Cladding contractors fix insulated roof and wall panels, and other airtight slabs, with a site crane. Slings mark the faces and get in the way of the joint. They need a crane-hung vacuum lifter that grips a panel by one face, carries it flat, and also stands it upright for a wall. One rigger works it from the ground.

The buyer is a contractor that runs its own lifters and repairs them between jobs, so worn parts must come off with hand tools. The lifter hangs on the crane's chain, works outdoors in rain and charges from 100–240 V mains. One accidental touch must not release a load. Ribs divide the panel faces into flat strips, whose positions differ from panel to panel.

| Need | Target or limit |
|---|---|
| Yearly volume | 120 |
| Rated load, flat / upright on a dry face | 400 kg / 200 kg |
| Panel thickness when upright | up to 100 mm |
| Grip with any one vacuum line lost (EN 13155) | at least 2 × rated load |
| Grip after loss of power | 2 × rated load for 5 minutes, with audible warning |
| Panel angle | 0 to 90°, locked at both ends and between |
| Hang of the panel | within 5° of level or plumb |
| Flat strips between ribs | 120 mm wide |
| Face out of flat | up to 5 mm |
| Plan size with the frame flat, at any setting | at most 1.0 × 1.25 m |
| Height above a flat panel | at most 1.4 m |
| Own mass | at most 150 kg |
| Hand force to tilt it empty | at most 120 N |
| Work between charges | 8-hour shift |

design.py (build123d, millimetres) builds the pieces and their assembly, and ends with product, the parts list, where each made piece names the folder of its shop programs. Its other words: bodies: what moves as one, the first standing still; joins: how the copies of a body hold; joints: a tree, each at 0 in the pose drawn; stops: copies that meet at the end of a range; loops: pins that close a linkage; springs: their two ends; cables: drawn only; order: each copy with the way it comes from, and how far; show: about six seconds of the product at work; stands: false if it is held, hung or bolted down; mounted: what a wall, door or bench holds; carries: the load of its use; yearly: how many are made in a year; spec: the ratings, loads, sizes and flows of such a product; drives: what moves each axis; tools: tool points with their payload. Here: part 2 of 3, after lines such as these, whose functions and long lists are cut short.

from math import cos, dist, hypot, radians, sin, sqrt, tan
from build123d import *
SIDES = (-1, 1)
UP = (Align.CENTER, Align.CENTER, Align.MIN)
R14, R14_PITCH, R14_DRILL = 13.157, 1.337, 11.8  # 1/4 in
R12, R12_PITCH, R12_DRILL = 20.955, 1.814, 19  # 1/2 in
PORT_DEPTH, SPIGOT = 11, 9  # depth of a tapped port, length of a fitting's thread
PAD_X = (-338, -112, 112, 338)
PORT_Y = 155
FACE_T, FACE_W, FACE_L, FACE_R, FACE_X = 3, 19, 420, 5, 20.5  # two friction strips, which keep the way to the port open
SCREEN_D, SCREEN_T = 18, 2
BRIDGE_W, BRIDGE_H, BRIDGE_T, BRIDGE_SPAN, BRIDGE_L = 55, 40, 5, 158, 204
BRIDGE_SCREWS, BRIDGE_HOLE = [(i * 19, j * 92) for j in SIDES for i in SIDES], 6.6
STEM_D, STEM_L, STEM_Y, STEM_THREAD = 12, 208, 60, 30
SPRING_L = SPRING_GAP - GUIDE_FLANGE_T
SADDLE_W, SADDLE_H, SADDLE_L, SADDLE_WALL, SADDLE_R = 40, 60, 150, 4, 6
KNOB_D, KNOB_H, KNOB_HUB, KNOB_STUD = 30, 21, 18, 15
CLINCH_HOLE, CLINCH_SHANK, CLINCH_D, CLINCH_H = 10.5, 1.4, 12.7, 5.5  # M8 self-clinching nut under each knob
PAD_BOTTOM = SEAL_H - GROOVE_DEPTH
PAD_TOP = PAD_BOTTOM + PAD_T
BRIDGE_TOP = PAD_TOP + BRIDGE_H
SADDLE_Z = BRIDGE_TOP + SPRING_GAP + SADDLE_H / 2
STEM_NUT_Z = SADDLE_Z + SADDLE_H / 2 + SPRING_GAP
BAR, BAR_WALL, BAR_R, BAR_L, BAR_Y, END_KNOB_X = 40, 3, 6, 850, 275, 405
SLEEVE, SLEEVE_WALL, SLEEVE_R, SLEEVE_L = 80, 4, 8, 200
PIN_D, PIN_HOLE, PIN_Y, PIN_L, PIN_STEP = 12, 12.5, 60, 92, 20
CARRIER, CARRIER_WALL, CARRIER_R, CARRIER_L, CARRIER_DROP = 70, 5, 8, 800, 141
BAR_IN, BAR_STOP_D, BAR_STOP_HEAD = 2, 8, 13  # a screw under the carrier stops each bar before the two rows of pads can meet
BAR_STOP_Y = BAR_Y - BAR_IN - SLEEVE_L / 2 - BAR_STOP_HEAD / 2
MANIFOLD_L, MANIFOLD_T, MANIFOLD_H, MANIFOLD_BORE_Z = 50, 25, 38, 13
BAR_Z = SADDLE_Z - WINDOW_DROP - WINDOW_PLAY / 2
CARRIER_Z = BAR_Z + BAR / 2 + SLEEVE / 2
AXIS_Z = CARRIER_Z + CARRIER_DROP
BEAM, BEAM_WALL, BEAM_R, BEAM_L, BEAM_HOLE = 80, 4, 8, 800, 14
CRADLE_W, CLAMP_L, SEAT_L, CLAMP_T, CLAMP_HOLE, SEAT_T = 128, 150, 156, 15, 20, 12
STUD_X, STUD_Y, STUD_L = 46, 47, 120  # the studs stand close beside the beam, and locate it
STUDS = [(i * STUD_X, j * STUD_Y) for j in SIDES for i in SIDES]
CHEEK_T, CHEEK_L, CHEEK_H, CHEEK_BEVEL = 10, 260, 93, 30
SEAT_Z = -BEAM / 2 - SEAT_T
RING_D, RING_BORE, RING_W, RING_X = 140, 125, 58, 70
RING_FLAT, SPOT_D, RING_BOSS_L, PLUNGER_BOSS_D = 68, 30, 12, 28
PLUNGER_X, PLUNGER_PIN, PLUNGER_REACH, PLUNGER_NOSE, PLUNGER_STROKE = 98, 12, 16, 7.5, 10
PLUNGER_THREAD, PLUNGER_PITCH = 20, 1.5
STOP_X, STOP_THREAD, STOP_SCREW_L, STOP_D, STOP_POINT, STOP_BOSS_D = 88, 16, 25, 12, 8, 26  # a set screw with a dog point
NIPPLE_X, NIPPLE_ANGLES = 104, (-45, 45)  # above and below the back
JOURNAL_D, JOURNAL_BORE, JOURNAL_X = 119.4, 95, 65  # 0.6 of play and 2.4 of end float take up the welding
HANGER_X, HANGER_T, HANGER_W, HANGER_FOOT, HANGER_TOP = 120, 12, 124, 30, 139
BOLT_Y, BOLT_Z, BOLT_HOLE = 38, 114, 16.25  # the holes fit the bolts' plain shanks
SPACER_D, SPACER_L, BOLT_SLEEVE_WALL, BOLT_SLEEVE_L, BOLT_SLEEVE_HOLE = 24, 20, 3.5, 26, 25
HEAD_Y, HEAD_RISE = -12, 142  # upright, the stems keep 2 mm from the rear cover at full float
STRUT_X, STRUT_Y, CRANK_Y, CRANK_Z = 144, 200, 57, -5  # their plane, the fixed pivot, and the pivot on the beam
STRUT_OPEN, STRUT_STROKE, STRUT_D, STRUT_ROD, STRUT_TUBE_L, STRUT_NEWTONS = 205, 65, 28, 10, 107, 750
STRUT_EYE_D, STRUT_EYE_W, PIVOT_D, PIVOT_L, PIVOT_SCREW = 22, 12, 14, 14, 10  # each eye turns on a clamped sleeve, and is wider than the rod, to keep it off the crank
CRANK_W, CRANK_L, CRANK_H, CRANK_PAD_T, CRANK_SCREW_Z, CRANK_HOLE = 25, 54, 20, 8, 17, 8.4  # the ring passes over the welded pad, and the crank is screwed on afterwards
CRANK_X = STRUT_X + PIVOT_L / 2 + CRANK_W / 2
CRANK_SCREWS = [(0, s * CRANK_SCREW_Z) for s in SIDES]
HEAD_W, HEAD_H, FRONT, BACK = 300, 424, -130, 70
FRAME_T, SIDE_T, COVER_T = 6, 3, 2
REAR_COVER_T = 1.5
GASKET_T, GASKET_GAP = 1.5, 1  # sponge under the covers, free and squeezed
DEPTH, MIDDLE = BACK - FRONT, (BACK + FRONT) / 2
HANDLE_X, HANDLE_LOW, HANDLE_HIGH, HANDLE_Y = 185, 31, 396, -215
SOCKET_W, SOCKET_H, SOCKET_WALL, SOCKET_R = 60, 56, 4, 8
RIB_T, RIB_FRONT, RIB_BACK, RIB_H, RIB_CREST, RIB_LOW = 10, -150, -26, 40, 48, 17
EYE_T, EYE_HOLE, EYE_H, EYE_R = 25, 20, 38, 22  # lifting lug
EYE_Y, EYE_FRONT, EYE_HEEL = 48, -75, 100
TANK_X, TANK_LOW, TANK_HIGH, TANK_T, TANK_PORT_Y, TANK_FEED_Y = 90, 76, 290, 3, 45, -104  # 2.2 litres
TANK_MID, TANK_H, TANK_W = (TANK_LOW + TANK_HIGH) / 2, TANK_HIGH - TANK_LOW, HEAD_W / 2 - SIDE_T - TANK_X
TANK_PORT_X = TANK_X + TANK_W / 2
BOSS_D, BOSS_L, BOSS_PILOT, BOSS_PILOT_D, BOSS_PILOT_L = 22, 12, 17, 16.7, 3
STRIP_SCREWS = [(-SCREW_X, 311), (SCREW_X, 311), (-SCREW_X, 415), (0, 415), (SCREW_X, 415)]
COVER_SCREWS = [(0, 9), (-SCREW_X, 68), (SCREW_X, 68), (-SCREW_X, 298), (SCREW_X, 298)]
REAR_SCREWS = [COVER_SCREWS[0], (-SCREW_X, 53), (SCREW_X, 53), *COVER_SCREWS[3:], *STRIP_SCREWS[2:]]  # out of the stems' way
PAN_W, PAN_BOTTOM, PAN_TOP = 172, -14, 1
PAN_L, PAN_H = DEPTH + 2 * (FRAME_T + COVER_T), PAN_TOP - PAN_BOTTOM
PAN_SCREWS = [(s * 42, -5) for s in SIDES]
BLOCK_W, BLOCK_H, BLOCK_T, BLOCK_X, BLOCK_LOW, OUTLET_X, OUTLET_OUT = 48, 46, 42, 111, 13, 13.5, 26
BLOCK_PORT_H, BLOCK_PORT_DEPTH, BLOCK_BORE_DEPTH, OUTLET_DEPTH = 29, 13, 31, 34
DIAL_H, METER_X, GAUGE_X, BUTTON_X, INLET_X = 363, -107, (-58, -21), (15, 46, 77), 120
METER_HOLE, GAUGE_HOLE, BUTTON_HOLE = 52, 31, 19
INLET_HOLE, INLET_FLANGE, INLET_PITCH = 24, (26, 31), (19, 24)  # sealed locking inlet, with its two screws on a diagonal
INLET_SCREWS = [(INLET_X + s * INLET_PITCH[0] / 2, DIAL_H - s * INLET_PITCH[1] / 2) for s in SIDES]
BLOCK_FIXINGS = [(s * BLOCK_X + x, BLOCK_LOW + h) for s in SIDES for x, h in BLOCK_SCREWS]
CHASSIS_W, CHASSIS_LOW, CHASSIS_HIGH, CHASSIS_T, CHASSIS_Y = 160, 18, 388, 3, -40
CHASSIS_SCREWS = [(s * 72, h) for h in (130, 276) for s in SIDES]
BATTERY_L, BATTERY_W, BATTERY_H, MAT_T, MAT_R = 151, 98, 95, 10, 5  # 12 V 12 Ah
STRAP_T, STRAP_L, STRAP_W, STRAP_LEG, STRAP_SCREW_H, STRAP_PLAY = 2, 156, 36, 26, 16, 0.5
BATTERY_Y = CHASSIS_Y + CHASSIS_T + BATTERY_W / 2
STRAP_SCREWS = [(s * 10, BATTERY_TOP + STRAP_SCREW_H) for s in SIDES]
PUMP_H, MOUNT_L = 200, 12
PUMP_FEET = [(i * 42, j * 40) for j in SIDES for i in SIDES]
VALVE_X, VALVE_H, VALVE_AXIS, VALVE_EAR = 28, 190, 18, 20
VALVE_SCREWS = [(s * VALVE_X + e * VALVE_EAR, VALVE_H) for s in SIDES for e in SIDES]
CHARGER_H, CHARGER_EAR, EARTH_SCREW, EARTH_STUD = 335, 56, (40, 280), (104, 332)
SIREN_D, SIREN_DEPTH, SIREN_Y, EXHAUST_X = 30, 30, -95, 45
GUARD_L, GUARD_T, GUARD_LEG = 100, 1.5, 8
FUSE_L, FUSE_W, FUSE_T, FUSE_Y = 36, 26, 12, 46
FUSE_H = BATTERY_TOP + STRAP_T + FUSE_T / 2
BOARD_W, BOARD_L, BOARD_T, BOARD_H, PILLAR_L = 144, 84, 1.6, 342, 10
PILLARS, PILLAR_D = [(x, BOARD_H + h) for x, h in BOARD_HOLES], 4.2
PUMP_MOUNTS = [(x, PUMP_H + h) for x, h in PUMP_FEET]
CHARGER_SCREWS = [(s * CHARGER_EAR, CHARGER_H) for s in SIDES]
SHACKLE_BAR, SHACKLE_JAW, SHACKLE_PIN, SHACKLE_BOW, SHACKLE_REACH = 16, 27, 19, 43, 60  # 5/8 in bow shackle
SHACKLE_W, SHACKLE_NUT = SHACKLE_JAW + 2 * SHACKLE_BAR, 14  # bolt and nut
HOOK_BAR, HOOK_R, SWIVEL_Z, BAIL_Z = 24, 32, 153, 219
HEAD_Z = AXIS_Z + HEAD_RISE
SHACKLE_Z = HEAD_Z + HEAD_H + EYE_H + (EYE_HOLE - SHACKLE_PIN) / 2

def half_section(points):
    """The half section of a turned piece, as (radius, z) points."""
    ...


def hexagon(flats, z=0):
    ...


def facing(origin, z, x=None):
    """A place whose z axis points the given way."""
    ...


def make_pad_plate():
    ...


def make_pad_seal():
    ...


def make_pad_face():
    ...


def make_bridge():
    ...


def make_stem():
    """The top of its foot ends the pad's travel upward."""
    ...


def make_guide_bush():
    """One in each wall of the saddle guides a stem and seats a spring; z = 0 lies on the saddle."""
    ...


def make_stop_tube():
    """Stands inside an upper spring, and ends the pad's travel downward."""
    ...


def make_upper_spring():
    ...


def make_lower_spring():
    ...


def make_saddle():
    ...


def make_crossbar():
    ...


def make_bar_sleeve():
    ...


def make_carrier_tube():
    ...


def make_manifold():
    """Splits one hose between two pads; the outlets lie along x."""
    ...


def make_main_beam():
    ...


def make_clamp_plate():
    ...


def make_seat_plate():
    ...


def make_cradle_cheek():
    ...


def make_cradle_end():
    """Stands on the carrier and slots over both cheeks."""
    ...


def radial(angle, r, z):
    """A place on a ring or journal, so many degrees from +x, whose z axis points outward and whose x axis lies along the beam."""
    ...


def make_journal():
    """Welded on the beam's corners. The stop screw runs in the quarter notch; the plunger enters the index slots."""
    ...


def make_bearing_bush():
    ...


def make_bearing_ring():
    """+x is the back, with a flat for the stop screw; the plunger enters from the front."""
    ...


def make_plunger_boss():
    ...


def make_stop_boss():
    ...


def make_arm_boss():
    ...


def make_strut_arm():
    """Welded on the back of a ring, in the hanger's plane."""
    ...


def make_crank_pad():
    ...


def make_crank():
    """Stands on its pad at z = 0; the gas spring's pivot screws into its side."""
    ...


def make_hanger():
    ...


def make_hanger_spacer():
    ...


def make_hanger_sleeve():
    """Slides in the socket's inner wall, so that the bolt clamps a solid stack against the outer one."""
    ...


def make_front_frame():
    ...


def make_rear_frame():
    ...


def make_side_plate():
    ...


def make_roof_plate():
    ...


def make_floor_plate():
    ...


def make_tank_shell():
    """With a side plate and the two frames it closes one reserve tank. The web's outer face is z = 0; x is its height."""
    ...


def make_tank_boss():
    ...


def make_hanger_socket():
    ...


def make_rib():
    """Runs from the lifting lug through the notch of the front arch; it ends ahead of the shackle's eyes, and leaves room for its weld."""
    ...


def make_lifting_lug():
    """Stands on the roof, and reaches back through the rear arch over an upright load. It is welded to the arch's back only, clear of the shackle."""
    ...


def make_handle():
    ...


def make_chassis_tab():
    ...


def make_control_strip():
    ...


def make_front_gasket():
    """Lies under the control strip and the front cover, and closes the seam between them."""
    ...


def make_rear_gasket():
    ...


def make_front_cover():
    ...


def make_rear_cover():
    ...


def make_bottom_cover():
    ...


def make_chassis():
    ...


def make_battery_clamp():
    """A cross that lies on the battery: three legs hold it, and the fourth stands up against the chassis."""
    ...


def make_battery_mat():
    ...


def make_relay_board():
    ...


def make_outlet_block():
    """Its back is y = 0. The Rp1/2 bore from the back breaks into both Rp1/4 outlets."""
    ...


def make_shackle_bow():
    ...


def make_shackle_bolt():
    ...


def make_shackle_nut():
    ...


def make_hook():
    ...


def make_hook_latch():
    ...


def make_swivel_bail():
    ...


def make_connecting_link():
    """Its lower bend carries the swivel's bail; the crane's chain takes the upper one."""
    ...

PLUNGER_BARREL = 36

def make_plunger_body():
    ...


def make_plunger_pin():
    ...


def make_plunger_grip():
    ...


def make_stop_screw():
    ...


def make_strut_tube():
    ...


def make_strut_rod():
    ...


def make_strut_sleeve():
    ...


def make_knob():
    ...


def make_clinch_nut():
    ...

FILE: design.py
def make_detent_pin():
    # A sprung ball at the tip keeps it in; the ball is left out
    r = PIN_D / 2
    with BuildPart() as pin:
        revolve(half_section([(0, -PIN_L), (r - 1.5, -PIN_L), (r, 2 - PIN_L), (r, 0), (9, 0), (9, 3), (8, 4), (0, 4)]))
    return pin.part


def make_grease_nipple():
    with BuildPart() as nipple:
        revolve(half_section([(0, -5), (3, -5), (3, 0), (2.4, 0), (2.4, 6), (3.25, 7.5), (2, 10), (0, 10)]))
        extrude(hexagon(7), 3)
    return nipple.part


# ---------------------------------------------------------------- bought: vacuum parts

COUPLING_L, TAIL_L, ELBOW_AXIS, LONG_AXIS, ELBOW_ARM, TEE_L, FILTER_L, CHECK_L, DRAIN_L, VALVE_HALF = 68, 28, 15, 24, 24, 42, 78, 42, 30, 25
HOSE_END, CLIP_W = 16, 7


def fitting(steps, flats, hex_length, bore=7, thread=R14):
    """A fitting with a male pipe thread under its hexagon; steps are (diameter, z of its end), and the last one ends it."""
    points, z = [(0, -SPIGOT), (thread / 2, -SPIGOT), (thread / 2, 0)], 0
    for d, end in steps:
        points += [(d / 2, z), (d / 2, end)]
        z = end
    with BuildPart() as body:
        revolve(half_section(points + [(0, z)]))
        extrude(hexagon(flats), hex_length)
        Hole(bore / 2)
    return body.part


def make_pad_coupling():
    return fitting([(17, 14), (20, 24), (24, 31), (22.5, 33), (24, 38), (22.5, 40), (24, 46), (13, 52), (HOSE_END, COUPLING_L)], 19, 14)


def make_outlet_coupling():
    with BuildPart() as coupling:
        add(fitting([(12, 8), (24, 15), (22.5, 17), (24, 22), (22.5, 24), (24, 32), (18, 48), (HOSE_END, COUPLING_L)], 17, 5))
        extrude(hexagon(19, 33), 14)
        Hole(3.5)
    return coupling.part


def make_hose_tail():
    return fitting([(12, 10), (HOSE_END, TAIL_L)], 17, 7)


def make_hose_clip():
    """The hose's end is drawn with the tail that it is pushed on"""
    r = HOSE_END / 2
    with BuildPart() as clip:
        Cylinder(r + 0.6, CLIP_W, align=UP)
        with Locations((r + 2.5, 0, CLIP_W / 2)):
            Box(5, 8, CLIP_W)
        with Locations(facing((r + 3, 0, CLIP_W / 2), (0, 1, 0))):
            Cylinder(1.5, 16)
        with Locations(facing((r + 3, 4, CLIP_W / 2), (0, 1, 0))):
            Cylinder(2.8, 3, align=UP)
        Hole(r)
    return clip.part


def elbow(thread, flats, axis=ELBOW_AXIS):
    with BuildPart() as body:
        add(fitting([(15, axis + 8)], flats, axis - 8, thread=thread))
        with Locations((0, 0, axis + 4)):
            Cylinder(4, 4, align=UP)
        with Locations(facing((0, 0, axis), (1, 0, 0))):
            Cylinder(7, ELBOW_ARM, align=UP)
            Cylinder(3, ELBOW_ARM, align=UP, mode=Mode.SUBTRACT)
        Cylinder(3.5, axis + 4, align=UP, mode=Mode.SUBTRACT)
    return body.part


def make_tank_elbow():
    return elbow(R14, 17)


def make_outlet_tee():
    """Long, so that its hexagon stands clear of the frame; the small branch on its end leads to the vacuum switch."""
    with BuildPart() as tee:
        add(elbow(R12, 24, LONG_AXIS))
        with Locations((0, 0, LONG_AXIS + 8)):
            Cylinder(5, TEE_L - LONG_AXIS - 8, align=UP)
        with Locations((0, 0, TEE_L)):
            Hole(1.5, TEE_L - LONG_AXIS)
    return tee.part


def make_check_valve():
    return fitting([(17, 28), (14, CHECK_L)], 19, 24, bore=6)


def make_vacuum_filter():
    return fitting([(16, 10), (32, 18), (29, 56), (32, 62), (14, FILTER_L)], 17, 10, bore=6)


def make_drain_tap():
    with BuildPart() as tap:
        add(fitting([(15, 22), (8, DRAIN_L)], 17, 6, bore=4))
        with Locations((0, 0, 12)):
            Cylinder(3, 6, align=UP)  # its ball, shut
        with Locations(facing((0, 0, 15), (1, 0, 0))):
            Cylinder(3, 11, align=UP)
        with Locations((12, 0, 15)):
            Box(3, 20, 7)
    return tap.part


def make_port_screen():
    with BuildPart() as screen:
        Cylinder(SCREEN_D / 2 - 0.1, SCREEN_T, align=UP)
        Hole(1.5)
        with PolarLocations(4.2, 6):
            Hole(1.5)
    return screen.part


def make_solenoid_valve():
    """Stands on z = 0. The tank's tube enters at +y, and the filter screws in at -y."""
    with BuildPart() as valve:
        Box(2 * VALVE_EAR + 10, 36, 3, align=UP)
        Box(28, 2 * VALVE_HALF, 2 * VALVE_AXIS, align=UP)
        with Locations((0, 5, 2 * VALVE_AXIS)):
            Box(28, 30, 38, align=UP)
        with Locations(facing((0, VALVE_HALF, VALVE_AXIS), (0, 1, 0))):
            Cylinder(7, 18, align=UP)
            Hole(3)
        with Locations(facing((0, -VALVE_HALF, VALVE_AXIS), (0, -1, 0))):
            Hole(R14 / 2, PORT_DEPTH)
        with Locations(*[(s * VALVE_EAR, 0) for s in SIDES]):
            Hole(2.4)
    return valve.part


PUMP_PORT_X, PUMP_PORT_H, PUMP_PORT_Z, MOTOR_Z, MOTOR_R, ROTOR_R, ROTOR_L = 56, 46, 70, 34, 29, 19, 50


def make_vacuum_pump():
    """A motor between two diaphragm heads, each with its inlet above and its muffler below."""
    with BuildPart() as pump:
        Box(120, 96, 3, align=UP)
        with Locations(facing((0, 0, MOTOR_Z), (1, 0, 0))):
            Cylinder(MOTOR_R, 76)
        with BuildSketch(Plane.XY.offset(3)), Locations(*[(s * PUMP_PORT_X, 0) for s in SIDES]):
            RectangleRounded(40, 62, 6)
        extrude(amount=80)
        for way, r, length in ((1, 6, PUMP_PORT_H), (-1, 8, 52)):
            with Locations(*[facing((s * PUMP_PORT_X, 0, PUMP_PORT_Z), (0, way, 0)) for s in SIDES]):
                Cylinder(r, length, align=UP)
        with Locations(*PUMP_FEET):
            Hole(2.4)
        with Locations(facing((0, 0, MOTOR_Z), (1, 0, 0))):
            Cylinder(ROTOR_R + 0.5, ROTOR_L + 1, mode=Mode.SUBTRACT)
            Hole(4.05)
    return pump.part


def make_pump_rotor():
    with BuildPart() as rotor:
        Cylinder(ROTOR_R, ROTOR_L)
        Cylinder(4, 2 * PUMP_PORT_X + 36)
    return rotor.part


def make_pump_mount():
    with BuildPart() as mount:
        revolve(half_section([(0, -6), (2, -6), (2, 0), (7.5, 0), (7.5, MOUNT_L), (2, MOUNT_L), (2, MOUNT_L + 10), (0, MOUNT_L + 10)]))
    return mount.part


# ---------------------------------------------------------------- bought: electrics; panel parts have the panel's face at z = 0

TERMINALS, TAG_T = [(-62, -s * 28) for s in SIDES], 0.8  # plus, then minus
METER_DEPTH, GAUGE_DEPTH, BUTTON_DEPTH, INLET_DEPTH, EARTH_STUD_L = 34, 32, 36, 24, 12


def make_battery():
    with BuildPart() as battery:
        Box(BATTERY_L, BATTERY_W, BATTERY_H, align=UP)
        fillet(battery.edges().group_by(Axis.Z)[-1], 2.5)
        with Locations(*[(x, y, BATTERY_H) for x, y in TERMINALS]):
            Box(6.3, 0.8, 6, align=UP)  # 6.3 mm tabs
    return battery.part


def make_main_fuse():
    with BuildPart() as holder:
        Box(FUSE_W, FUSE_T, FUSE_L)
        fillet(holder.edges().filter_by(Axis.Z), 3)
    return holder.part


def make_edge_guard():
    with BuildPart() as guard:
        with BuildSketch(Plane.YZ):
            with Locations((0, GUARD_T)):
                RectangleRounded(CHASSIS_T + 2 * GUARD_T, GUARD_LEG + GUARD_T, 1, align=(Align.CENTER, Align.MAX))
            Rectangle(CHASSIS_T, GUARD_LEG, align=(Align.CENTER, Align.MAX), mode=Mode.SUBTRACT)
        extrude(amount=GUARD_L / 2, both=True)
    return guard.part


def make_ring_terminal():
    return washer(4.3, 9, TAG_T)  # without its crimp barrel


def make_earth_stud():
    with BuildPart() as stud:
        revolve(half_section([(0, 0), (2.75, 0), (2.75, TAG_T), (2, TAG_T), (2, EARTH_STUD_L), (0, EARTH_STUD_L)]))
    return stud.part


def make_charger():
    with BuildPart() as charger:
        Box(2 * CHARGER_EAR + 12, 40, 2, align=UP)
        with BuildSketch():
            RectangleRounded(98, 60, 4)
        extrude(amount=32)
        with Locations(*[(s * CHARGER_EAR, 0) for s in SIDES]):
            Hole(2.4)
    return charger.part


def make_battery_meter():
    r = METER_HOLE / 2
    with BuildPart() as meter:
        revolve(half_section([(0, -METER_DEPTH), (r, -METER_DEPTH), (r, 0), (28.5, 0), (28.5, 3), (26.5, 6), (24, 6), (23, 4), (0, 4)]))
        with Locations((0, 7, 4), (0, 0, 4)):
            Box(24, 5, 1.2, mode=Mode.SUBTRACT)  # bar graph and read-out
    return meter.part


def make_meter_nut():
    with BuildPart() as nut:
        Cylinder(29.5, 8, align=UP)
        Hole(METER_HOLE / 2)
    return nut.part


def make_siren():
    r = SIREN_D / 2
    with BuildPart() as siren:
        revolve(half_section([(0, -SIREN_DEPTH), (r, -SIREN_DEPTH), (r, 0), (r + 3, 0), (r + 3, 3), (r + 2, 4), (4, 4), (4, -2), (0, -2)]))
    return siren.part


def make_siren_nut():
    return nut(SIREN_D, 36, 6)


GAUGE_SCREEN = (23, 21, 1)


def make_vacuum_switch():
    with BuildPart() as switch:
        with BuildSketch():
            RectangleRounded(35, 35, 2)
            Rectangle(17, 41)
        extrude(amount=7)
        with Locations((0, 0, -GAUGE_DEPTH + 8)):
            Box(GAUGE_HOLE - 0.4, GAUGE_HOLE - 0.4, GAUGE_DEPTH - 8, align=UP)
        with BuildSketch(Plane.YZ):
            barb = GAUGE_HOLE / 2 + 0.5
            Polygon((barb, -COVER_T), (-barb, -COVER_T), (1 - barb, -10), (barb - 1, -10), align=None)
        extrude(amount=6, both=True)
        with Locations((0, -6, -GAUGE_DEPTH)):
            Cylinder(4, 8, align=UP)
        with Locations((0, 3, 7 - GAUGE_SCREEN[2])):
            Box(*GAUGE_SCREEN, align=UP, mode=Mode.SUBTRACT)
        with Locations((0, -12, 7)), GridLocations(8, 0, 3, 1):
            Cylinder(2.2, 1, align=UP)
    return switch.part


def make_switch_display():
    with BuildPart() as display:
        Box(*GAUGE_SCREEN, align=UP)
    return display.part


def make_button():
    r = BUTTON_HOLE / 2
    with BuildPart() as button:
        revolve(half_section([(0, -BUTTON_DEPTH), (r - 1, -BUTTON_DEPTH), (r - 1, -16), (r, -16), (r, 0), (11.5, 0), (11.5, 1), (10, 2.5),
                              (8.4, 2.5), (8.4, 1.5), (7.4, 1.5), (7.4, 2.5), (0, 2.5)]))
    return button.part


def make_button_nut():
    return nut(BUTTON_HOLE, 22, 3)


def make_charging_inlet():
    r = INLET_HOLE / 2 - 0.3
    with BuildPart() as inlet:
        with BuildSketch():
            RectangleRounded(*INLET_FLANGE, 3)
        extrude(amount=3)
        revolve(half_section([(0, -INLET_DEPTH), (r, -INLET_DEPTH), (r, 13), (r - 1, 14), (0, 14)]))  # with its cap on; the cap's tether is left out
        with Locations(*[(x - INLET_X, h - DIAL_H) for x, h in INLET_SCREWS]):
            Hole(1.7)
    return inlet.part


# ---------------------------------------------------------------- bought: fasteners

def cap_screw(d, length, head):
    with BuildPart() as screw:
        revolve(half_section([(0, -length), (d / 2 - 0.6, -length), (d / 2, 0.6 - length), (d / 2, 0), (head / 2, 0), (head / 2, 0.9 * d), (head / 2 - 0.1 * d, d), (0, d)]))
        extrude(hexagon(round(0.8 * d), d / 2), d, mode=Mode.SUBTRACT)
    return screw.part


def dome_screw(d, length, head, height):
    with BuildPart() as screw:
        revolve(half_section([(0, -length), (0.38 * d, -length), (d / 2, 0.12 * d - length), (d / 2, 0), (head / 2, 0), (head / 2, 0.15 * height),
                              (0.4 * head, 0.65 * height), (0.22 * head, height), (0, height)]))
        extrude(hexagon(0.6 * d, 0.4 * height), d, mode=Mode.SUBTRACT)
    return screw.part


def hexagon_blank(flats, height):
    """A hexagon with both faces chamfered."""
    r, corner = flats / 2, flats / sqrt(3)
    with BuildPart() as blank:
        extrude(hexagon(flats), height)
        drop = 0.06 * flats + 0.3
        revolve(half_section([(0, 0), (r - 0.1, 0), (corner + 0.4, min(drop, height / 3)), (corner + 0.4, height - min(drop, height / 3)), (r - 0.1, height), (0, height)]), mode=Mode.INTERSECT)
    return blank.part


def hex_bolt(d, length, flats, height):
    with BuildPart() as bolt:
        add(hexagon_blank(flats, height))
        revolve(half_section([(0, -length), (d / 2 - 0.6, -length), (d / 2, 0.6 - length), (d / 2, 0), (0, 0)]))
    return bolt.part


def nut(d, flats, height, collar=0):
    with BuildPart() as body:
        add(hexagon_blank(flats, height))
        if collar:
            with Locations((0, 0, height)):
                Cone(0.47 * flats, 0.42 * flats, collar, align=UP)
        Hole(d / 2)
    return body.part


def dome_nut(d, flats):
    r = 0.475 * flats
    with BuildPart() as body:
        add(hexagon_blank(flats, 0.8 * d))
        with BuildSketch(Plane.XZ):
            with BuildLine():
                Polyline((0, 2 * d), (0, 0.8 * d), (r, 0.8 * d), (r, 2 * d - r))
                RadiusArc((r, 2 * d - r), (0, 2 * d), -r)
            make_face()
        revolve()
        Cylinder(d / 2, 1.2 * d, align=UP, mode=Mode.SUBTRACT)
    return body.part


def washer(bore, outside, thickness):
    with BuildPart() as ring:
        Cylinder(outside / 2, thickness, align=UP)
        Hole(bore / 2)
    return ring.part


def threaded_rod(d, length):
    with BuildPart() as rod:
        revolve(half_section([(0, -length), (d / 2 - 0.6, -length), (d / 2, 0.6 - length), (d / 2, 0), (0, 0)]))
    return rod.part


M6_WASHER, M12_WASHER, M16_WASHER, M12_NUT, M4_THIN_NUT = 1.6, 2.5, 3, 10.8, 2
EARTH_TAG_Z = TAG_T + M4_THIN_NUT

# ---------------------------------------------------------------- places

AXIS = Pos(0, 0, AXIS_Z)
HEAD = Pos(0, HEAD_Y, HEAD_Z)
RIGGING = Pos(0, HEAD_Y + EYE_Y, SHACKLE_Z)
OVER = Rot(180, 0, 0)
FRONT_SEAT, REAR_SEAT = FRONT - FRAME_T - GASKET_GAP, BACK + FRAME_T + GASKET_GAP
PANEL_Y = FRONT_SEAT - COVER_T
CHASSIS_BACK = CHASSIS_Y + CHASSIS_T
BOARD_Y = CHASSIS_BACK - PILLAR_L

PAD_SPOTS = [(x, s * BAR_Y) for s in SIDES for x in PAD_X]
PADS = [Location((x, y, 0), (0, 0, 0 if y < 0 else 180)) for x, y in PAD_SPOTS]
STEMS = [pad * Pos(0, s * STEM_Y, 0) for pad in PADS for s in SIDES]
BARS = [Pos(0, s * BAR_Y, 0) for s in SIDES]
# Front left, front right, rear left and rear right, as they hang in their hoses
MANIFOLDS = [Location(*pose) for pose in (((-205, -178, 92), (0, -22, 0)), ((238, -185, 174), (-90, 0, 0)),
                                          ((-205, 175, 85), (0, 0, 0)), ((225, 175, 85), (0, 0, 0)))]
MANIFOLD_ENDS = [facing((s * MANIFOLD_L / 2, 0, 0), (s, 0, 0), (0, 1, 0)) for s in SIDES]
MANIFOLD_PORTS = [MANIFOLD_ENDS[0], Pos(0, 0, MANIFOLD_H - MANIFOLD_BORE_Z), MANIFOLD_ENDS[1]]
FED_AT = (1, 0, 1, 1)  # the port that takes the hose from the head
MANIFOLD_INLETS = [m * MANIFOLD_PORTS[fed] for m, fed in zip(MANIFOLDS, FED_AT)]
MANIFOLD_OUTLETS = [m * port for m, fed in zip(MANIFOLDS, FED_AT) for k, port in enumerate(MANIFOLD_PORTS) if k != fed]
PAD_PORTS = [pad * Pos(0, PORT_Y, PAD_TOP) for pad in PADS]
RINGS = [AXIS * facing((s * RING_X, 0, 0), (s, 0, 0), (0, 1, 0)) for s in SIDES]
JOURNALS = [AXIS * facing((-JOURNAL_X, 0, 0), (-1, 0, 0), (0, 0, -1)), AXIS * facing((JOURNAL_X, 0, 0), (1, 0, 0), (0, 1, 0))]
PLUNGERS = [AXIS * facing((s * PLUNGER_X, -RING_FLAT, 0), (0, -1, 0), (1, 0, 0)) for s in SIDES]
STOPS = [AXIS * facing((s * STOP_X, RING_FLAT, 0), (0, 1, 0)) for s in SIDES]
NIPPLES = [ring * radial(angle, RING_D / 2, NIPPLE_X - RING_X) for ring in RINGS for angle in NIPPLE_ANGLES]
CRANKS = [AXIS * facing((s * CRANK_X, BEAM / 2, CRANK_Z), (0, 1, 0), (1, 0, 0)) for s in SIDES]
TO_CRANK = Vector(0, CRANK_Y - STRUT_Y, CRANK_Z)
STRUT_TUBES = [AXIS * facing((s * STRUT_X, STRUT_Y, 0), TO_CRANK, (s, 0, 0)) for s in SIDES]
STRUT_RODS = [AXIS * facing((s * STRUT_X, CRANK_Y, CRANK_Z), -TO_CRANK, (-s, 0, 0)) for s in SIDES]
PIVOTS = [eye * facing((0, 0, 0), (1, 0, 0)) for eye in STRUT_TUBES + STRUT_RODS]  # z points to the screw's head
BOLTS = [AXIS * facing((s * HANGER_X, HEAD_Y + j * BOLT_Y, BOLT_Z), (s, 0, 0), (0, 1, 0)) for s in SIDES for j in SIDES]
BLOCKS = [HEAD * Pos(s * BLOCK_X, FRONT - FRAME_T, BLOCK_LOW) for s in SIDES]
OUTLETS = [block * Pos(s * OUTLET_X, -OUTLET_OUT, 0) * OVER * Rot(0, 0, 30) for block in BLOCKS for s in SIDES]
OUTLET_TEES = [block * facing((0, 0, BLOCK_PORT_H), (0, 1, 0), (-s, 0, 0)) for s, block in zip(SIDES, BLOCKS)]
FEED_PORTS = [HEAD * facing((s * TANK_X, TANK_FEED_Y, TANK_MID), (-s, 0, 0), (0, 0, 1)) for s in SIDES]
PUMP_PORTS = [HEAD * Pos(s * TANK_PORT_X, TANK_PORT_Y, TANK_HIGH) for s in SIDES]
DRAIN_PORTS = [HEAD * facing((s * TANK_PORT_X, TANK_PORT_Y, TANK_LOW), (0, 0, -1), (0, 1, 0)) for s in SIDES]
ON_BOSS = Pos(0, 0, BOSS_L)
ON_TAIL, ON_COUPLING = Pos(0, 0, TAIL_L - CLIP_W - 2), Pos(0, 0, COUPLING_L - CLIP_W - 2)


def forward(y, x=0, h=0):
    """A place in the head whose z axis points to the front, with y up."""
    return HEAD * facing((x, y, h), (0, -1, 0), (1, 0, 0))


def backward(y, x=0, h=0):
    return HEAD * facing((x, y, h), (0, 1, 0), (-1, 0, 0))


def sideways(frame, x, y=0, z=0):
    """A place whose z axis points along +x, with y up."""
    return frame * facing((x, y, z), (1, 0, 0), (0, 1, 0))


VALVES = [forward(CHASSIS_Y, s * VALVE_X, VALVE_H) for s in SIDES]
FILTERS = [valve * facing((0, -VALVE_HALF, VALVE_AXIS), (0, -1, 0)) for valve in VALVES]
PUMP = backward(CHASSIS_BACK + MOUNT_L, 0, PUMP_H)
BATTERY = HEAD * Pos(0, BATTERY_Y, FRAME_T + MAT_T)
SIREN = HEAD * Pos(0, SIREN_Y, 0) * OVER
FUSE = sideways(HEAD, 0, FUSE_Y, FUSE_H)
CHASSIS_EARTH, STRIP_EARTH = backward(CHASSIS_BACK, *EARTH_SCREW), backward(PANEL_Y + COVER_T, *EARTH_STUD)
BEHIND_PANEL = Pos(0, 0, -COVER_T) * OVER
METER = forward(PANEL_Y, METER_X, DIAL_H)
GAUGES = [forward(PANEL_Y, x, DIAL_H) for x in GAUGE_X]
BUTTONS = [forward(PANEL_Y, x, DIAL_H) for x in BUTTON_X]

if __name__ == "__main__":
    def copies(part, places):
        return [place * part for place in places]

    m4_screw = dome_screw(4, 8, 7.6, 2.2)
    button, clip = make_button(), make_hose_clip()
    assembly = Compound(children=[
        RIGGING * Pos(0, 0, BAIL_Z + 17.5) * make_connecting_link(),  # Connecting link-1
        RIGGING * make_swivel_bail(),  # Swivel bail-1
        RIGGING * make_hook(),  # Hook-1
        RIGGING * make_hook_latch(),  # Hook latch-1
        RIGGING * make_shackle_bow(),  # Shackle bow-1
        sideways(RIGGING, SHACKLE_W / 2) * make_shackle_bolt(),  # Shackle bolt-1
        sideways(RIGGING, -SHACKLE_W / 2) * OVER * make_shackle_nut(),  # Shackle nut-1
        HEAD * Pos(0, MIDDLE, 0) * make_floor_plate(),  # Floor plate-1
        HEAD * Pos(0, MIDDLE, HEAD_H - FRAME_T) * make_roof_plate(),  # Roof plate-1
        *copies(make_side_plate(), [sideways(HEAD, x, MIDDLE, HEAD_H / 2) for x in (-HEAD_W / 2, HEAD_W / 2 - SIDE_T)]),  # Side plate
        forward(FRONT) * make_front_frame(),  # Front frame-1
        backward(BACK) * make_rear_frame(),  # Rear frame-1
        *copies(make_tank_shell(), [HEAD * Location((s * TANK_X, MIDDLE, TANK_MID), (0, s * 90, 0)) for s in SIDES]),  # Tank shell
        *copies(make_tank_boss(), FEED_PORTS + PUMP_PORTS + DRAIN_PORTS),  # Tank boss
        *copies(make_chassis_tab(), [forward(CHASSIS_Y, s * TANK_X, h) * Rot(0, 0, 90 + s * 90) for (_, h), s in zip(CHASSIS_SCREWS, SIDES * 2)]),  # Chassis tab
        *copies(make_hanger_socket(), [HEAD * Location((-HANGER_X, MIDDLE, -SOCKET_H), (0, 180, 0)), HEAD * Pos(HANGER_X, MIDDLE, 0)]),  # Hanger socket
        sideways(HEAD, -EYE_T / 2, 0, HEAD_H) * make_lifting_lug(),  # Lifting lug-1
        *copies(make_rib(), [sideways(HEAD, x, 0, HEAD_H) for x in (-EYE_T / 2 - RIB_T, EYE_T / 2)]),  # Rib
        *copies(make_handle(), [HEAD * Pos(s * HANDLE_X, 0, 0) for s in SIDES]),  # Handle
        SIREN * make_siren(),  # Siren-1
        SIREN * OVER * Pos(0, 0, FRAME_T) * make_siren_nut(),  # Siren nut-1
        *copies(make_outlet_block(), BLOCKS),  # Outlet block
        *copies(cap_screw(5, 16, 8.5), [backward(FRONT, x, h) for x, h in BLOCK_FIXINGS]),  # Block screw
        *copies(make_outlet_tee(), OUTLET_TEES),  # Outlet tee
        *copies(make_outlet_coupling(), OUTLETS),  # Outlet coupling
        *copies(clip, [place * ON_COUPLING * Rot(0, 0, 60) for place in OUTLETS]),  # Outlet clip
        *copies(make_tank_elbow(), [port * ON_BOSS for port in FEED_PORTS]),  # Tank elbow
        *copies(make_check_valve(), [port * ON_BOSS for port in PUMP_PORTS]),  # Check valve
        *copies(make_drain_tap(), [port * ON_BOSS for port in DRAIN_PORTS]),  # Drain tap
        forward(CHASSIS_BACK) * make_chassis(),  # Chassis-1
        *copies(dome_screw(6, 10, 10.5, 3.3), [backward(CHASSIS_BACK, x, h) for x, h in CHASSIS_SCREWS]),  # Chassis screw
        *copies(make_solenoid_valve(), VALVES),  # Solenoid valve
        *copies(m4_screw, [forward(CHASSIS_Y - 3, x, h) for x, h in VALVE_SCREWS]),  # Valve screw
        *copies(make_vacuum_filter(), FILTERS),  # Vacuum filter
        *copies(make_pump_mount(), [backward(CHASSIS_BACK, x, h) for x, h in PUMP_MOUNTS]),  # Pump mount
        PUMP * make_vacuum_pump(),  # Vacuum pump-1
        PUMP * facing((0, 0, MOTOR_Z), (1, 0, 0)) * make_pump_rotor(),  # Pump rotor-1
        *copies(nut(4, 7, 3.2, 1.8), [PUMP * Pos(x, h, 3) for x, h in PUMP_FEET]),  # Pump nut
        backward(CHASSIS_BACK, 0, CHARGER_H) * make_charger(),  # Charger-1
        *copies(m4_screw, [backward(CHASSIS_BACK + 2, x, h) for x, h in CHARGER_SCREWS]),  # Charger screw
        *copies(make_ring_terminal(), [CHASSIS_EARTH, STRIP_EARTH * Pos(0, 0, EARTH_TAG_Z)]),  # Earth ring terminal
        CHASSIS_EARTH * Pos(0, 0, TAG_T) * m4_screw,  # Earth screw-1
        HEAD * Pos(0, CHASSIS_Y + CHASSIS_T / 2, CHASSIS_HIGH) * make_edge_guard(),  # Edge guard-1
        FUSE * make_main_fuse(),  # Main fuse-1
        *copies(washer(3, PILLAR_D, PILLAR_L), [forward(CHASSIS_BACK, x, h) for x, h in PILLARS]),  # Board pillar
        forward(BOARD_Y, 0, BOARD_H) * make_relay_board(),  # Relay board-1
        *copies(dome_screw(3, 6, 5.6, 2.4), [forward(BOARD_Y - BOARD_T, x, h) for x, h in PILLARS]),  # Board screw
        HEAD * Pos(0, BATTERY_Y, FRAME_T) * make_battery_mat(),  # Battery mat-1
        BATTERY * make_battery(),  # Battery-1
        BATTERY * Pos(0, 0, BATTERY_H) * make_battery_clamp(),  # Battery clamp-1
        *copies(m4_screw, [backward(CHASSIS_BACK + STRAP_T, x, h) for x, h in STRAP_SCREWS]),  # Clamp screw
        forward(FRONT - FRAME_T) * make_front_gasket(),  # Front gasket-1
        backward(BACK + FRAME_T) * make_rear_gasket(),  # Rear gasket-1
        forward(FRONT_SEAT) * make_control_strip(),  # Control strip-1

        METER * make_battery_meter(),  # Battery meter-1
        METER * BEHIND_PANEL * make_meter_nut(),  # Meter nut-1
        *copies(make_vacuum_switch(), GAUGES),  # Vacuum switch
        *copies(make_switch_display(), [gauge * Pos(0, 3, 7 - GAUGE_SCREEN[2]) for gauge in GAUGES]),  # Switch display
        BUTTONS[0] * button,  # Suction button-1
        BUTTONS[1] * button,  # Power button-1
        BUTTONS[2] * button,  # Release button-1
        *copies(make_button_nut(), [place * BEHIND_PANEL for place in BUTTONS]),  # Button nut
        forward(PANEL_Y, INLET_X, DIAL_H) * make_charging_inlet(),  # Charging inlet-1
        *copies(dome_screw(3, 10, 5.6, 2.4), [forward(PANEL_Y - 3, x, h) for x, h in INLET_SCREWS]),  # Inlet screw
        *copies(nut(3, 5.5, 2.4, 1.6), [backward(PANEL_Y + COVER_T, x, h) for x, h in INLET_SCREWS]),  # Inlet nut
        STRIP_EARTH * make_earth_stud(),  # Earth stud-1
        STRIP_EARTH * Pos(0, 0, TAG_T) * nut(4, 7, M4_THIN_NUT),  # Earth base nut-1
        STRIP_EARTH * Pos(0, 0, EARTH_TAG_Z + TAG_T) * nut(4, 7, 3.2, 1.8),  # Earth nut-1
        forward(FRONT_SEAT) * make_front_cover(),  # Front cover-1
        backward(REAR_SEAT) * make_rear_cover(),  # Rear cover-1
        HEAD * Pos(0, MIDDLE, PAN_BOTTOM) * make_bottom_cover(),  # Bottom cover-1
        *copies(m4_screw, [forward(PANEL_Y, x, h) for x, h in STRIP_SCREWS + COVER_SCREWS]),  # Front screw
        *copies(m4_screw, [backward(REAR_SEAT + REAR_COVER_T, x, h) for x, h in REAR_SCREWS]),  # Rear screw
        *copies(m4_screw, [face(MIDDLE + s * PAN_L / 2, x, h) for face, s in zip((forward, backward), SIDES) for x, h in PAN_SCREWS]),  # Bottom screw
        *copies(make_hanger(), [sideways(AXIS, s * HANGER_X - HANGER_T / 2) for s in SIDES]),  # Hanger
        *copies(make_hanger_spacer(), [bolt * Pos(0, 0, HANGER_T / 2) for bolt in BOLTS]),  # Hanger spacer
        *copies(make_hanger_sleeve(), [bolt * OVER * Pos(0, 0, HANGER_T / 2) for bolt in BOLTS]),  # Hanger sleeve
        *copies(hex_bolt(16, 90, 24, 10), [bolt * Pos(0, 0, SOCKET_W / 2) for bolt in BOLTS]),  # Hanger bolt
        *copies(washer(17, 30, M16_WASHER), [bolt * OVER * Pos(0, 0, HANGER_T / 2 + BOLT_SLEEVE_L) for bolt in BOLTS]),  # Hanger washer
        *copies(nut(16, 24, 14.8, 4.8), [bolt * OVER * Pos(0, 0, HANGER_T / 2 + BOLT_SLEEVE_L + M16_WASHER) for bolt in BOLTS]),  # Hanger nut
        *copies(make_bearing_ring(), RINGS),  # Bearing ring
        *copies(make_bearing_bush(), RINGS),  # Bearing bush
        *copies(make_plunger_boss(), PLUNGERS),  # Plunger boss
        *copies(make_stop_boss(), STOPS),  # Stop boss
        *copies(make_stop_screw(), [stop * Pos(0, 0, RING_BOSS_L) for stop in STOPS]),  # Stop screw
        *copies(make_grease_nipple(), NIPPLES),  # Grease nipple
        *copies(make_strut_arm(), [sideways(AXIS, s * HANGER_X - HANGER_T / 2) for s in SIDES]),  # Strut arm
        *copies(make_arm_boss(), [AXIS * facing((s * (HANGER_X + HANGER_T / 2), STRUT_Y, 0), (s, 0, 0)) for s in SIDES]),  # Arm boss
        *copies(make_strut_tube(), STRUT_TUBES),  # Strut tube
        *copies(make_strut_rod(), STRUT_RODS),  # Strut rod
        *copies(make_strut_sleeve(), [pivot * Pos(0, 0, -PIVOT_L / 2) for pivot in PIVOTS]),  # Strut sleeve
        *copies(dome_screw(PIVOT_SCREW, 30, 17.5, 5.5), [pivot * Pos(0, 0, PIVOT_L / 2) for pivot in PIVOTS]),  # Strut screw
        *copies(make_crank_pad(), CRANKS),  # Crank pad
        *copies(make_crank(), [crank * Pos(0, 0, CRANK_PAD_T) for crank in CRANKS]),  # Crank
        *copies(cap_screw(8, 30, 13), [crank * Pos(x, z, CRANK_PAD_T + CRANK_H) for crank in CRANKS for x, z in CRANK_SCREWS]),  # Crank screw
        *copies(make_plunger_body(), PLUNGERS),  # Plunger body
        *copies(make_plunger_pin(), PLUNGERS),  # Plunger pin
        *copies(make_plunger_grip(), [place * facing((0, 14, PLUNGER_BARREL + 6), (0, 1, 0)) for place in PLUNGERS]),  # Plunger grip
        AXIS * make_main_beam(),  # Main beam-1
        *copies(make_journal(), JOURNALS),  # Journal
        Pos(0, 0, CARRIER_Z) * make_carrier_tube(),  # Carrier tube-1
        *copies(cap_screw(BAR_STOP_D, 10, BAR_STOP_HEAD), [Pos(0, s * BAR_STOP_Y, CARRIER_Z - CARRIER / 2) * OVER for s in SIDES]),  # Bar stop
        *copies(make_cradle_cheek(), [sideways(AXIS, x, 0, SEAT_Z) for x in (-CARRIER / 2 - CHEEK_T, CARRIER / 2)]),  # Cradle cheek
        *copies(make_cradle_end(), [AXIS * facing((0, s * SEAT_L / 2, 0), (0, s, 0), (-s, 0, 0)) for s in SIDES]),  # Cradle end
        AXIS * Pos(0, 0, SEAT_Z) * make_seat_plate(),  # Seat plate-1
        AXIS * Pos(0, 0, BEAM / 2) * make_clamp_plate(),  # Clamp plate-1
        *copies(threaded_rod(12, STUD_L), [AXIS * Pos(x, y, SEAT_Z + STUD_L) for x, y in STUDS]),  # Clamp stud
        *copies(washer(13, 24, M12_WASHER), [AXIS * Pos(x, y, BEAM / 2 + CLAMP_T) for x, y in STUDS]),  # Clamp washer
        *copies(dome_nut(12, 18), [AXIS * Pos(x, y, BEAM / 2 + CLAMP_T + M12_WASHER) for x, y in STUDS]),  # Clamp nut
        *copies(make_bar_sleeve(), [bar * Pos(0, 0, CARRIER_Z) for bar in BARS]),  # Bar sleeve
        *copies(make_crossbar(), [bar * Pos(0, 0, BAR_Z) for bar in BARS]),  # Crossbar
        *copies(make_detent_pin(), [bar * Pos(0, s * PIN_Y, CARRIER_Z + SLEEVE / 2) for bar in BARS for s in SIDES]),  # Detent pin
        *copies(make_knob(), [bar * Pos(s * END_KNOB_X, 0, BAR_Z + BAR / 2) for bar in BARS for s in SIDES]),  # End knob
        *copies(make_clinch_nut(), [bar * Pos(s * END_KNOB_X, 0, BAR_Z + BAR / 2 - BAR_WALL) for bar in BARS for s in SIDES]),  # End nut
        *copies(make_manifold(), MANIFOLDS),  # Manifold
        *copies(make_hose_tail(), MANIFOLD_INLETS),  # Hose tail
        *copies(make_pad_coupling(), MANIFOLD_OUTLETS),  # Manifold coupling
        *copies(clip, [port * ON_TAIL for port in MANIFOLD_INLETS]),  # Tail clip
        *copies(clip, [port * ON_COUPLING for port in MANIFOLD_OUTLETS]),  # Manifold clip
        *copies(make_saddle(), [pad * Pos(0, 0, SADDLE_Z) for pad in PADS]),  # Saddle
        *copies(make_knob(), [pad * Pos(0, 0, BAR_Z + BAR / 2 + KNOB_STUD) for pad in PADS]),  # Clamp knob
        *copies(make_clinch_nut(), [pad * Pos(0, 0, SADDLE_Z + SADDLE_H / 2 - SADDLE_WALL) for pad in PADS]),  # Saddle nut
        *copies(make_guide_bush(), [stem * Pos(0, 0, SADDLE_Z) * turn * Pos(0, 0, SADDLE_H / 2) for stem in STEMS for turn in (Rot(), OVER)]),  # Guide bush
        *copies(make_stop_tube(), [stem * Pos(0, 0, STEM_NUT_Z - SPRING_L) for stem in STEMS]),  # Stop tube
        *copies(make_upper_spring(), [stem * Pos(0, 0, STEM_NUT_Z - SPRING_L) for stem in STEMS]),  # Upper spring
        *copies(make_lower_spring(), [stem * Pos(0, 0, BRIDGE_TOP) for stem in STEMS]),  # Lower spring
        *copies(make_stem(), [stem * Pos(0, 0, BRIDGE_TOP) for stem in STEMS]),  # Stem
        *copies(nut(12, 18, M12_NUT), [stem * Pos(0, 0, STEM_NUT_Z) for stem in STEMS]),  # Spring nut
        *copies(nut(12, 18, M12_NUT), [stem * Pos(0, 0, STEM_NUT_Z + M12_NUT) * Rot(0, 0, 30) for stem in STEMS]),  # Jam nut
        *copies(nut(10, 16, 8.4, 3), [stem * Pos(0, 0, BRIDGE_TOP - BRIDGE_T) * OVER for stem in STEMS]),  # Stem nut
        *copies(make_bridge(), [pad * Pos(0, 0, PAD_TOP) for pad in PADS]),  # Bridge
        *copies(washer(6.4, 12, M6_WASHER), [pad * Pos(x, y, PAD_TOP + BRIDGE_T) for pad in PADS for x, y in BRIDGE_SCREWS]),  # Bridge washer
        *copies(cap_screw(6, 16, 10), [pad * Pos(x, y, PAD_TOP + BRIDGE_T + M6_WASHER) for pad in PADS for x, y in BRIDGE_SCREWS]),  # Bridge screw
        *copies(make_pad_plate(), [pad * Pos(0, 0, PAD_BOTTOM) for pad in PADS]),  # Pad plate
        *copies(make_pad_seal(), PADS),  # Pad seal
        *copies(make_pad_face(), [pad * Pos(s * FACE_X, 0, PAD_BOTTOM - FACE_T) for pad in PADS for s in SIDES]),  # Pad face
        *copies(make_port_screen(), [pad * Pos(0, PORT_Y, PAD_BOTTOM) for pad in PADS]),  # Port screen
        *copies(make_pad_coupling(), PAD_PORTS),  # Pad coupling
        *copies(clip, [port * ON_COUPLING for port in PAD_PORTS]),  # Pad clip
    ])

# ---------------------------------------------------------------- the product

def of(name, *numbers):
    return [f"{name}-{n}" for n in numbers]


def every(name, count):
    return of(name, *range(1, count + 1))


def lot(name, k, size):
    """The copies that belong to the k-th unit, if each unit has so many."""
    return of(name, *range((k - 1) * size + 1, k * size + 1))


def spot(place, *local):
    return [round(v, 2) for v in (place * Pos(*local or (0, 0, 0))).position]


def way(place, *local):
    return [round(b - a, 3) for a, b in zip(place.position, (place * Pos(*local)).position)]


def made(name, material, finish, **more):
    return {name: {"folder": name.lower().replace(" ", "_"), "material": material, "finish": finish, **more}}


def bought(name, sold_as, finish=None, grams=None, threads=None, **more):
    facts = {"bought": sold_as, "finish": finish, "grams": grams, "threads": threads, **more}
    return {name: {key: value for key, value in facts.items() if value is not None}}


def thread(male, d, pitch, start, end):
    """A thread between two points, or between two heights on the z axis."""
    ends = [list(p) if isinstance(p, tuple) else [0, 0, p] for p in (start, end)]
    return {"male": male, "d": d, "pitch": pitch, "from": ends[0], "to": ends[1]}


def put(copies, *moves, **more):
    """A step of assembly; the moves lead from the copies' places outward."""
    copies = [copies] if isinstance(copies, str) else copies
    if len(moves) > 1:
        return {"put": copies, "path": [list(m) for m in moves], **more}
    if not moves:
        return {"put": copies, **more}
    travel = hypot(*moves[0])
    return {"put": copies, "from": [v / travel for v in moves[0]], "travel": travel, **more}


def group(name, *steps):
    return {"group": name, "steps": list(steps)}


STEEL, S355, STAINLESS, ALLOY = "mild steel S235", "structural steel S355", "stainless steel 304", "aluminium 6061-T6"
ORANGE, BLACK, ZINC, GREY, NICKEL = "#f7940a paint", "#1d2027 paint", "zinc steel", "stainless steel", "nickel"
RED, DARK = "#d0202e paint", "black plastic"
HOOK_UNIT, SHACKLE_UNIT = "G80 swivel hook 2 t with latch and connecting link", "bolt-type bow shackle 5/8 in, 3.25 t, with lock nut"
PLUNGER_UNIT = "spring-loaded cam-action index plunger M20 x 1.5, hardened pin 12, with hold-out notch and thread lock"
STRUT_UNIT = (f"oil-damped gas spring {STRUT_NEWTONS} N, {STRUT_OPEN} long, stroke {STRUT_STROKE}, with sleeved eyes; "
              "a nozzle damps its closing, to 30 mm/s at 8 kN")
PUMP_UNIT = "twin-head diaphragm vacuum pump with suppressed DC motor 12 V 60 W, 3000 rpm, 40 l/min, -85 kPa, with mufflers"
GAUGE_UNIT = "digital vacuum switch 12 V 0.5 W, -101 kPa, two NPN outputs, IP65, with sealed snap-in panel frame"
METER_UNIT, BUTTON_UNIT = "battery meter 12 V 0.3 W, 52 mm, IP65, with gasket and ring nut", "push button 19 mm 12 V 5 A, IP65, with O-ring and LED ring, "
SIREN_UNIT = "panel-mount piezo siren 12 V 0.5 W, 100 dB, 30 mm, with nut"
KNOB_UNIT, COUPLING_UNIT = "lobed knob screw 30 mm, M8 x 15, nylon on steel stud", "quick coupling R1/4 with plug and hose tail"
PIPE = [thread(True, R14, R14_PITCH, 0, -SPIGOT)]
KNOB_THREAD = [thread(True, 8, 1.25, 0, -KNOB_STUD)]
CLINCH_THREAD = [thread(False, 8, 1.25, CLINCH_SHANK, -CLINCH_H)]
BUTTON_THREAD = [thread(True, BUTTON_HOLE, 1, 0, -16)]

pieces = {
    **bought("Connecting link", HOOK_UNIT, RED, 200, material="alloy steel 42CrMo4"),
    **bought("Swivel bail", HOOK_UNIT, RED, 480, material="alloy steel 42CrMo4"),
    **bought("Hook", HOOK_UNIT, RED, 780, material="alloy steel 42CrMo4"),
    **bought("Hook latch", HOOK_UNIT, ZINC, material="spring steel", flexible=True),
    **bought("Shackle bow", SHACKLE_UNIT, ZINC, 450, material="alloy steel 42CrMo4"),
    **bought("Shackle bolt", SHACKLE_UNIT, ZINC, 215, [thread(True, SHACKLE_PIN, 2.5, 4 - SHACKLE_W, -SHACKLE_W - SHACKLE_NUT - 4)], material="alloy steel 42CrMo4"),
    **bought("Shackle nut", SHACKLE_UNIT, ZINC, 40, [thread(False, SHACKLE_PIN, 2.5, 0, SHACKLE_NUT)], material="steel C45"),
    **{key: value for name in ("Floor plate", "Roof plate", "Side plate", "Front frame", "Rear frame", "Tank shell", "Tank boss", "Chassis tab",
                               "Hanger socket", "Rib", "Handle") for key, value in made(name, STEEL, ORANGE).items()},
    **made("Lifting lug", S355, ORANGE),
    **bought("Siren", SIREN_UNIT, DARK, 25, [thread(True, SIREN_D, 1.5, 0, -20)], material="ABS"),
    **bought("Siren nut", SIREN_UNIT, DARK, 4, [thread(False, SIREN_D, 1.5, 0, 6)], material="ABS"),
    **made("Outlet block", ALLOY, BLACK),
    **bought("Block screw", "ISO4762 M5x16 with nylon patch", GREY),
    **bought("Outlet tee", "long swivel push-in run tee R1/2 for 8 mm and 4 mm tube", NICKEL, 50, [thread(True, R12, R12_PITCH, 0, -SPIGOT)], material="brass CW617N"),
    **bought("Outlet coupling", COUPLING_UNIT + ", plug end threaded", NICKEL, 110, PIPE, material="brass CW617N"),
    **bought("Tank elbow", "swivel push-in elbow R1/4 for 8 mm tube", NICKEL, 25, PIPE, material="brass CW617N"),
    **{key: value for name in ("Outlet clip", "Tail clip", "Manifold clip", "Pad clip")
       for key, value in bought(name, "mini hose clip 15 to 17 mm with screw", GREY, 5, material=STAINLESS).items()},
    **bought("Check valve", "non-return valve R1/4 for 8 mm tube, NBR seat", "brass", 60, PIPE, material="brass CW617N"),
    **bought("Drain tap", "mini ball valve R1/4 with hose tail", NICKEL, 45, PIPE, material="brass CW617N"),
    **made("Chassis", "galvanised steel DX51D", ZINC),
    **bought("Chassis screw", "ISO7380 M6x10 with thread lock", GREY),
    **bought("Solenoid valve", "bistable 3/2 vacuum solenoid valve Rp1/4, two coils 12 V 5 W, with vent silencer and push-in fittings", "dark grey plastic", 240,
             [thread(False, R14, R14_PITCH, (0, -VALVE_HALF, VALVE_AXIS), (0, PORT_DEPTH - VALVE_HALF, VALVE_AXIS))], material=ALLOY),
    **bought("Vacuum filter", "in-line vacuum filter and water trap R1/4 with clear bowl", "clear", 55, PIPE, material="PC"),
    **bought("Pump mount", "rubber bobbin mount 15 x 12 with steel M4 studs", "black rubber", 8, [thread(True, 4, 0.7, 0, -6), thread(True, 4, 0.7, MOUNT_L, MOUNT_L + 10)]),
    **bought("Vacuum pump", PUMP_UNIT, "aluminium", 1250, material="aluminium A380"),
    **bought("Pump rotor", PUMP_UNIT, "steel", 350, material="steel C45"),
    **bought("Pump nut", "ISO10511 M4"),
    **bought("Charger", "enclosed, fused lead-acid charger 100-240 V to 12 V 3 A", DARK, 300, material="PC-ABS V0"),
    **bought("Earth ring terminal", "crimp ring terminal M4", "tin", material="copper"),
    **{key: value for name in ("Valve screw", "Charger screw", "Earth screw", "Clamp screw", "Front screw", "Rear screw", "Bottom screw")
       for key, value in bought(name, "ISO7380 M4x8 with nylon patch", GREY).items()},
    **bought("Board pillar", "STANDOFF M3x10"),
    **made("Relay board", "FR4", "green"),
    **bought("Board screw", "ISO7045 M3x6 with nylon patch"),
    **made("Battery mat", "rubber EPDM", "black rubber"),
    **bought("Battery", "sealed lead-acid battery 12 V 12 Ah", DARK, 3700, material="ABS"),
    **made("Battery clamp", "steel DC01", BLACK),
    **{key: value for name in ("Control strip", "Front cover", "Rear cover", "Bottom cover") for key, value in made(name, STAINLESS, GREY).items()},
    **{key: value for name in ("Front gasket", "Rear gasket") for key, value in made(name, "foam", "black rubber").items()},  # closed-cell EPDM sponge
    **bought("Battery meter", METER_UNIT, DARK, 55, [thread(True, METER_HOLE, 1.5, 0, -20)], material="ABS"),
    **bought("Meter nut", METER_UNIT, DARK, 5, [thread(False, METER_HOLE, 1.5, 0, 8)], material="ABS"),
    **bought("Vacuum switch", GAUGE_UNIT, "#e6e4dc plastic", 40, material="PBT-GF30"),
    **bought("Switch display", GAUGE_UNIT, "#55585c plastic", 1, material="acrylic"),
    **bought("Power button", BUTTON_UNIT + "latching", GREY, 25, BUTTON_THREAD, material=STAINLESS),
    **bought("Suction button", BUTTON_UNIT + "momentary, green", GREY, 25, BUTTON_THREAD, material=STAINLESS),
    **bought("Release button", BUTTON_UNIT + "momentary two-pole, red", GREY, 25, BUTTON_THREAD, material=STAINLESS),
    **bought("Button nut", "panel nut M19 x 1", NICKEL, 3, [thread(False, BUTTON_HOLE, 1, 0, 3)], material="brass C360"),
    **bought("Charging inlet", "locking 3-pole mains inlet 250 V 16 A, IP65 with its plug in and with its cap on, with panel gasket, tethered cap and lead", DARK, 35, material="PA6-GF30 V0"),
    **bought("Inlet screw", "ISO7045 M3x10", GREY),
    **bought("Inlet nut", "ISO10511 M3", GREY),
    **bought("Earth stud", f"capacitor-discharge weld stud M4 x {EARTH_STUD_L}", GREY, 1, [thread(True, 4, 0.7, TAG_T, EARTH_STUD_L)], material=STAINLESS),
    **bought("Earth base nut", "ISO4035 M4", GREY),
    **bought("Earth nut", "ISO10511 M4", GREY),
    **bought("Edge guard", "clip-on edge guard for 3 mm sheet, PVC on a steel core", DARK, 7, material="PVC"),
    **bought("Main fuse", "in-line blade fuse holder with 15 A fuse and self-adhesive base", DARK, 12, material="PA6"),
    **{key: value for name in ("Hanger", "Plunger boss", "Stop boss", "Crank pad", "Cradle cheek", "Cradle end", "Clamp plate")
       for key, value in made(name, STEEL, ZINC).items()},
    **{key: value for name in ("Hanger spacer", "Hanger sleeve", "Bearing ring", "Journal", "Strut arm", "Arm boss", "Crank")
       for key, value in made(name, S355, ZINC).items()},
    **made("Seat plate", STEEL, ZINC, threads=[thread(False, 12, 1.75, (x, y, SEAT_T), (x, y, 0)) for x, y in STUDS]),
    **bought("Hanger bolt", "hexagon bolt with plain shank ISO 4014 M16 x 90, 8.8", ZINC, 175, [thread(True, 16, 2, -52, -90)], material="bolt steel 23MnB4"),
    **bought("Hanger washer", "ISO7089 M16"),
    **bought("Hanger nut", "ISO7040 M16"),
    **made("Bearing bush", "phosphor bronze", "bronze"),
    **bought("Stop screw", "hexagon set screw with dog point DIN 561 M16 x 25, 8.8, with thread lock", ZINC, 58,
             [thread(True, STOP_THREAD, 2, 0, STOP_POINT - STOP_SCREW_L)], material="bolt steel 23MnB4"),
    **bought("Strut tube", STRUT_UNIT, BLACK, 300, material=S355),
    **bought("Strut rod", STRUT_UNIT, "chrome", 130, material="hardened shaft steel"),
    **bought("Strut sleeve", STRUT_UNIT, ZINC, 7, material="hardened shaft steel"),
    **bought("Strut screw", "ISO7380 M10x30 with thread lock", ZINC),
    **bought("Crank screw", "ISO4762 M8x30 with thread lock", ZINC),
    **bought("Grease nipple", "grease nipple DIN 71412 M6", ZINC, 3, [thread(True, 6, 1, 0, -5)], material=STEEL),
    **bought("Plunger body", PLUNGER_UNIT, GREY, 80, [thread(True, PLUNGER_THREAD, PLUNGER_PITCH, RING_BOSS_L, -PLUNGER_NOSE)], material=STAINLESS),
    **bought("Plunger pin", PLUNGER_UNIT, GREY, 85, material="stainless steel 420"),
    **bought("Plunger grip", PLUNGER_UNIT, DARK, 3, material="PA6"),
    **made("Main beam", S355, ZINC),
    **made("Carrier tube", S355, ZINC),
    **bought("Bar stop", "ISO4762 M8x10 with thread lock", ZINC),
    **bought("Clamp stud", f"ROD M12x{STUD_L} with thread lock"),
    **bought("Clamp washer", "ISO7089 M12"),
    **bought("Clamp nut", "DIN1587 M12 with thread lock"),
    **made("Bar sleeve", S355, BLACK),
    **made("Crossbar", STEEL, BLACK),
    **bought("End nut", "self-clinching nut M8", ZINC, 4, CLINCH_THREAD, material="steel C45"),
    **bought("Detent pin", "headed ball-detent pin 12 x 92", ZINC, 88, material="steel C45"),
    **bought("End knob", KNOB_UNIT, DARK, 20, KNOB_THREAD),
    **made("Manifold", ALLOY, "aluminium"),
    **bought("Hose tail", "hose tail R1/4 x 8", NICKEL, 30, PIPE, material="brass CW617N"),
    **bought("Manifold coupling", COUPLING_UNIT, NICKEL, 110, PIPE, material="brass CW617N"),
    **made("Saddle", STEEL, BLACK),
    **bought("Saddle nut", "self-clinching nut M8", ZINC, 4, CLINCH_THREAD, material="steel C45"),
    **bought("Clamp knob", KNOB_UNIT, DARK, 20, KNOB_THREAD),
    **made("Guide bush", "acetal (POM)", DARK),
    **made("Stop tube", STAINLESS, GREY),
    **made("Upper spring", "spring steel", ZINC),
    **made("Lower spring", "spring steel", ZINC),
    **made("Stem", "alloy steel 42CrMo4", ZINC),
    **bought("Spring nut", "ISO4032 M12"),
    **bought("Jam nut", "ISO4032 M12"),
    **bought("Stem nut", "ISO7040 M10"),
    **made("Bridge", STEEL, BLACK),
    **bought("Bridge washer", "ISO7089 M6"),
    **bought("Bridge screw", "ISO4762 M6x16 with nylon patch", GREY),
    **made("Pad plate", ALLOY, "aluminium"),
    **made("Pad seal", "foam", "#d9d5cc rubber"),  # it is closed-cell EPDM sponge
    **made("Pad face", "rubber EPDM", "black rubber"),
    **bought("Port screen", "stainless filter screen disc 18 mm", GREY, 2, material=STAINLESS),
    **bought("Pad coupling", COUPLING_UNIT, NICKEL, 110, PIPE, material="brass CW617N"),
}

EIGHT, ROWS = range(1, 9), ("front", "rear")
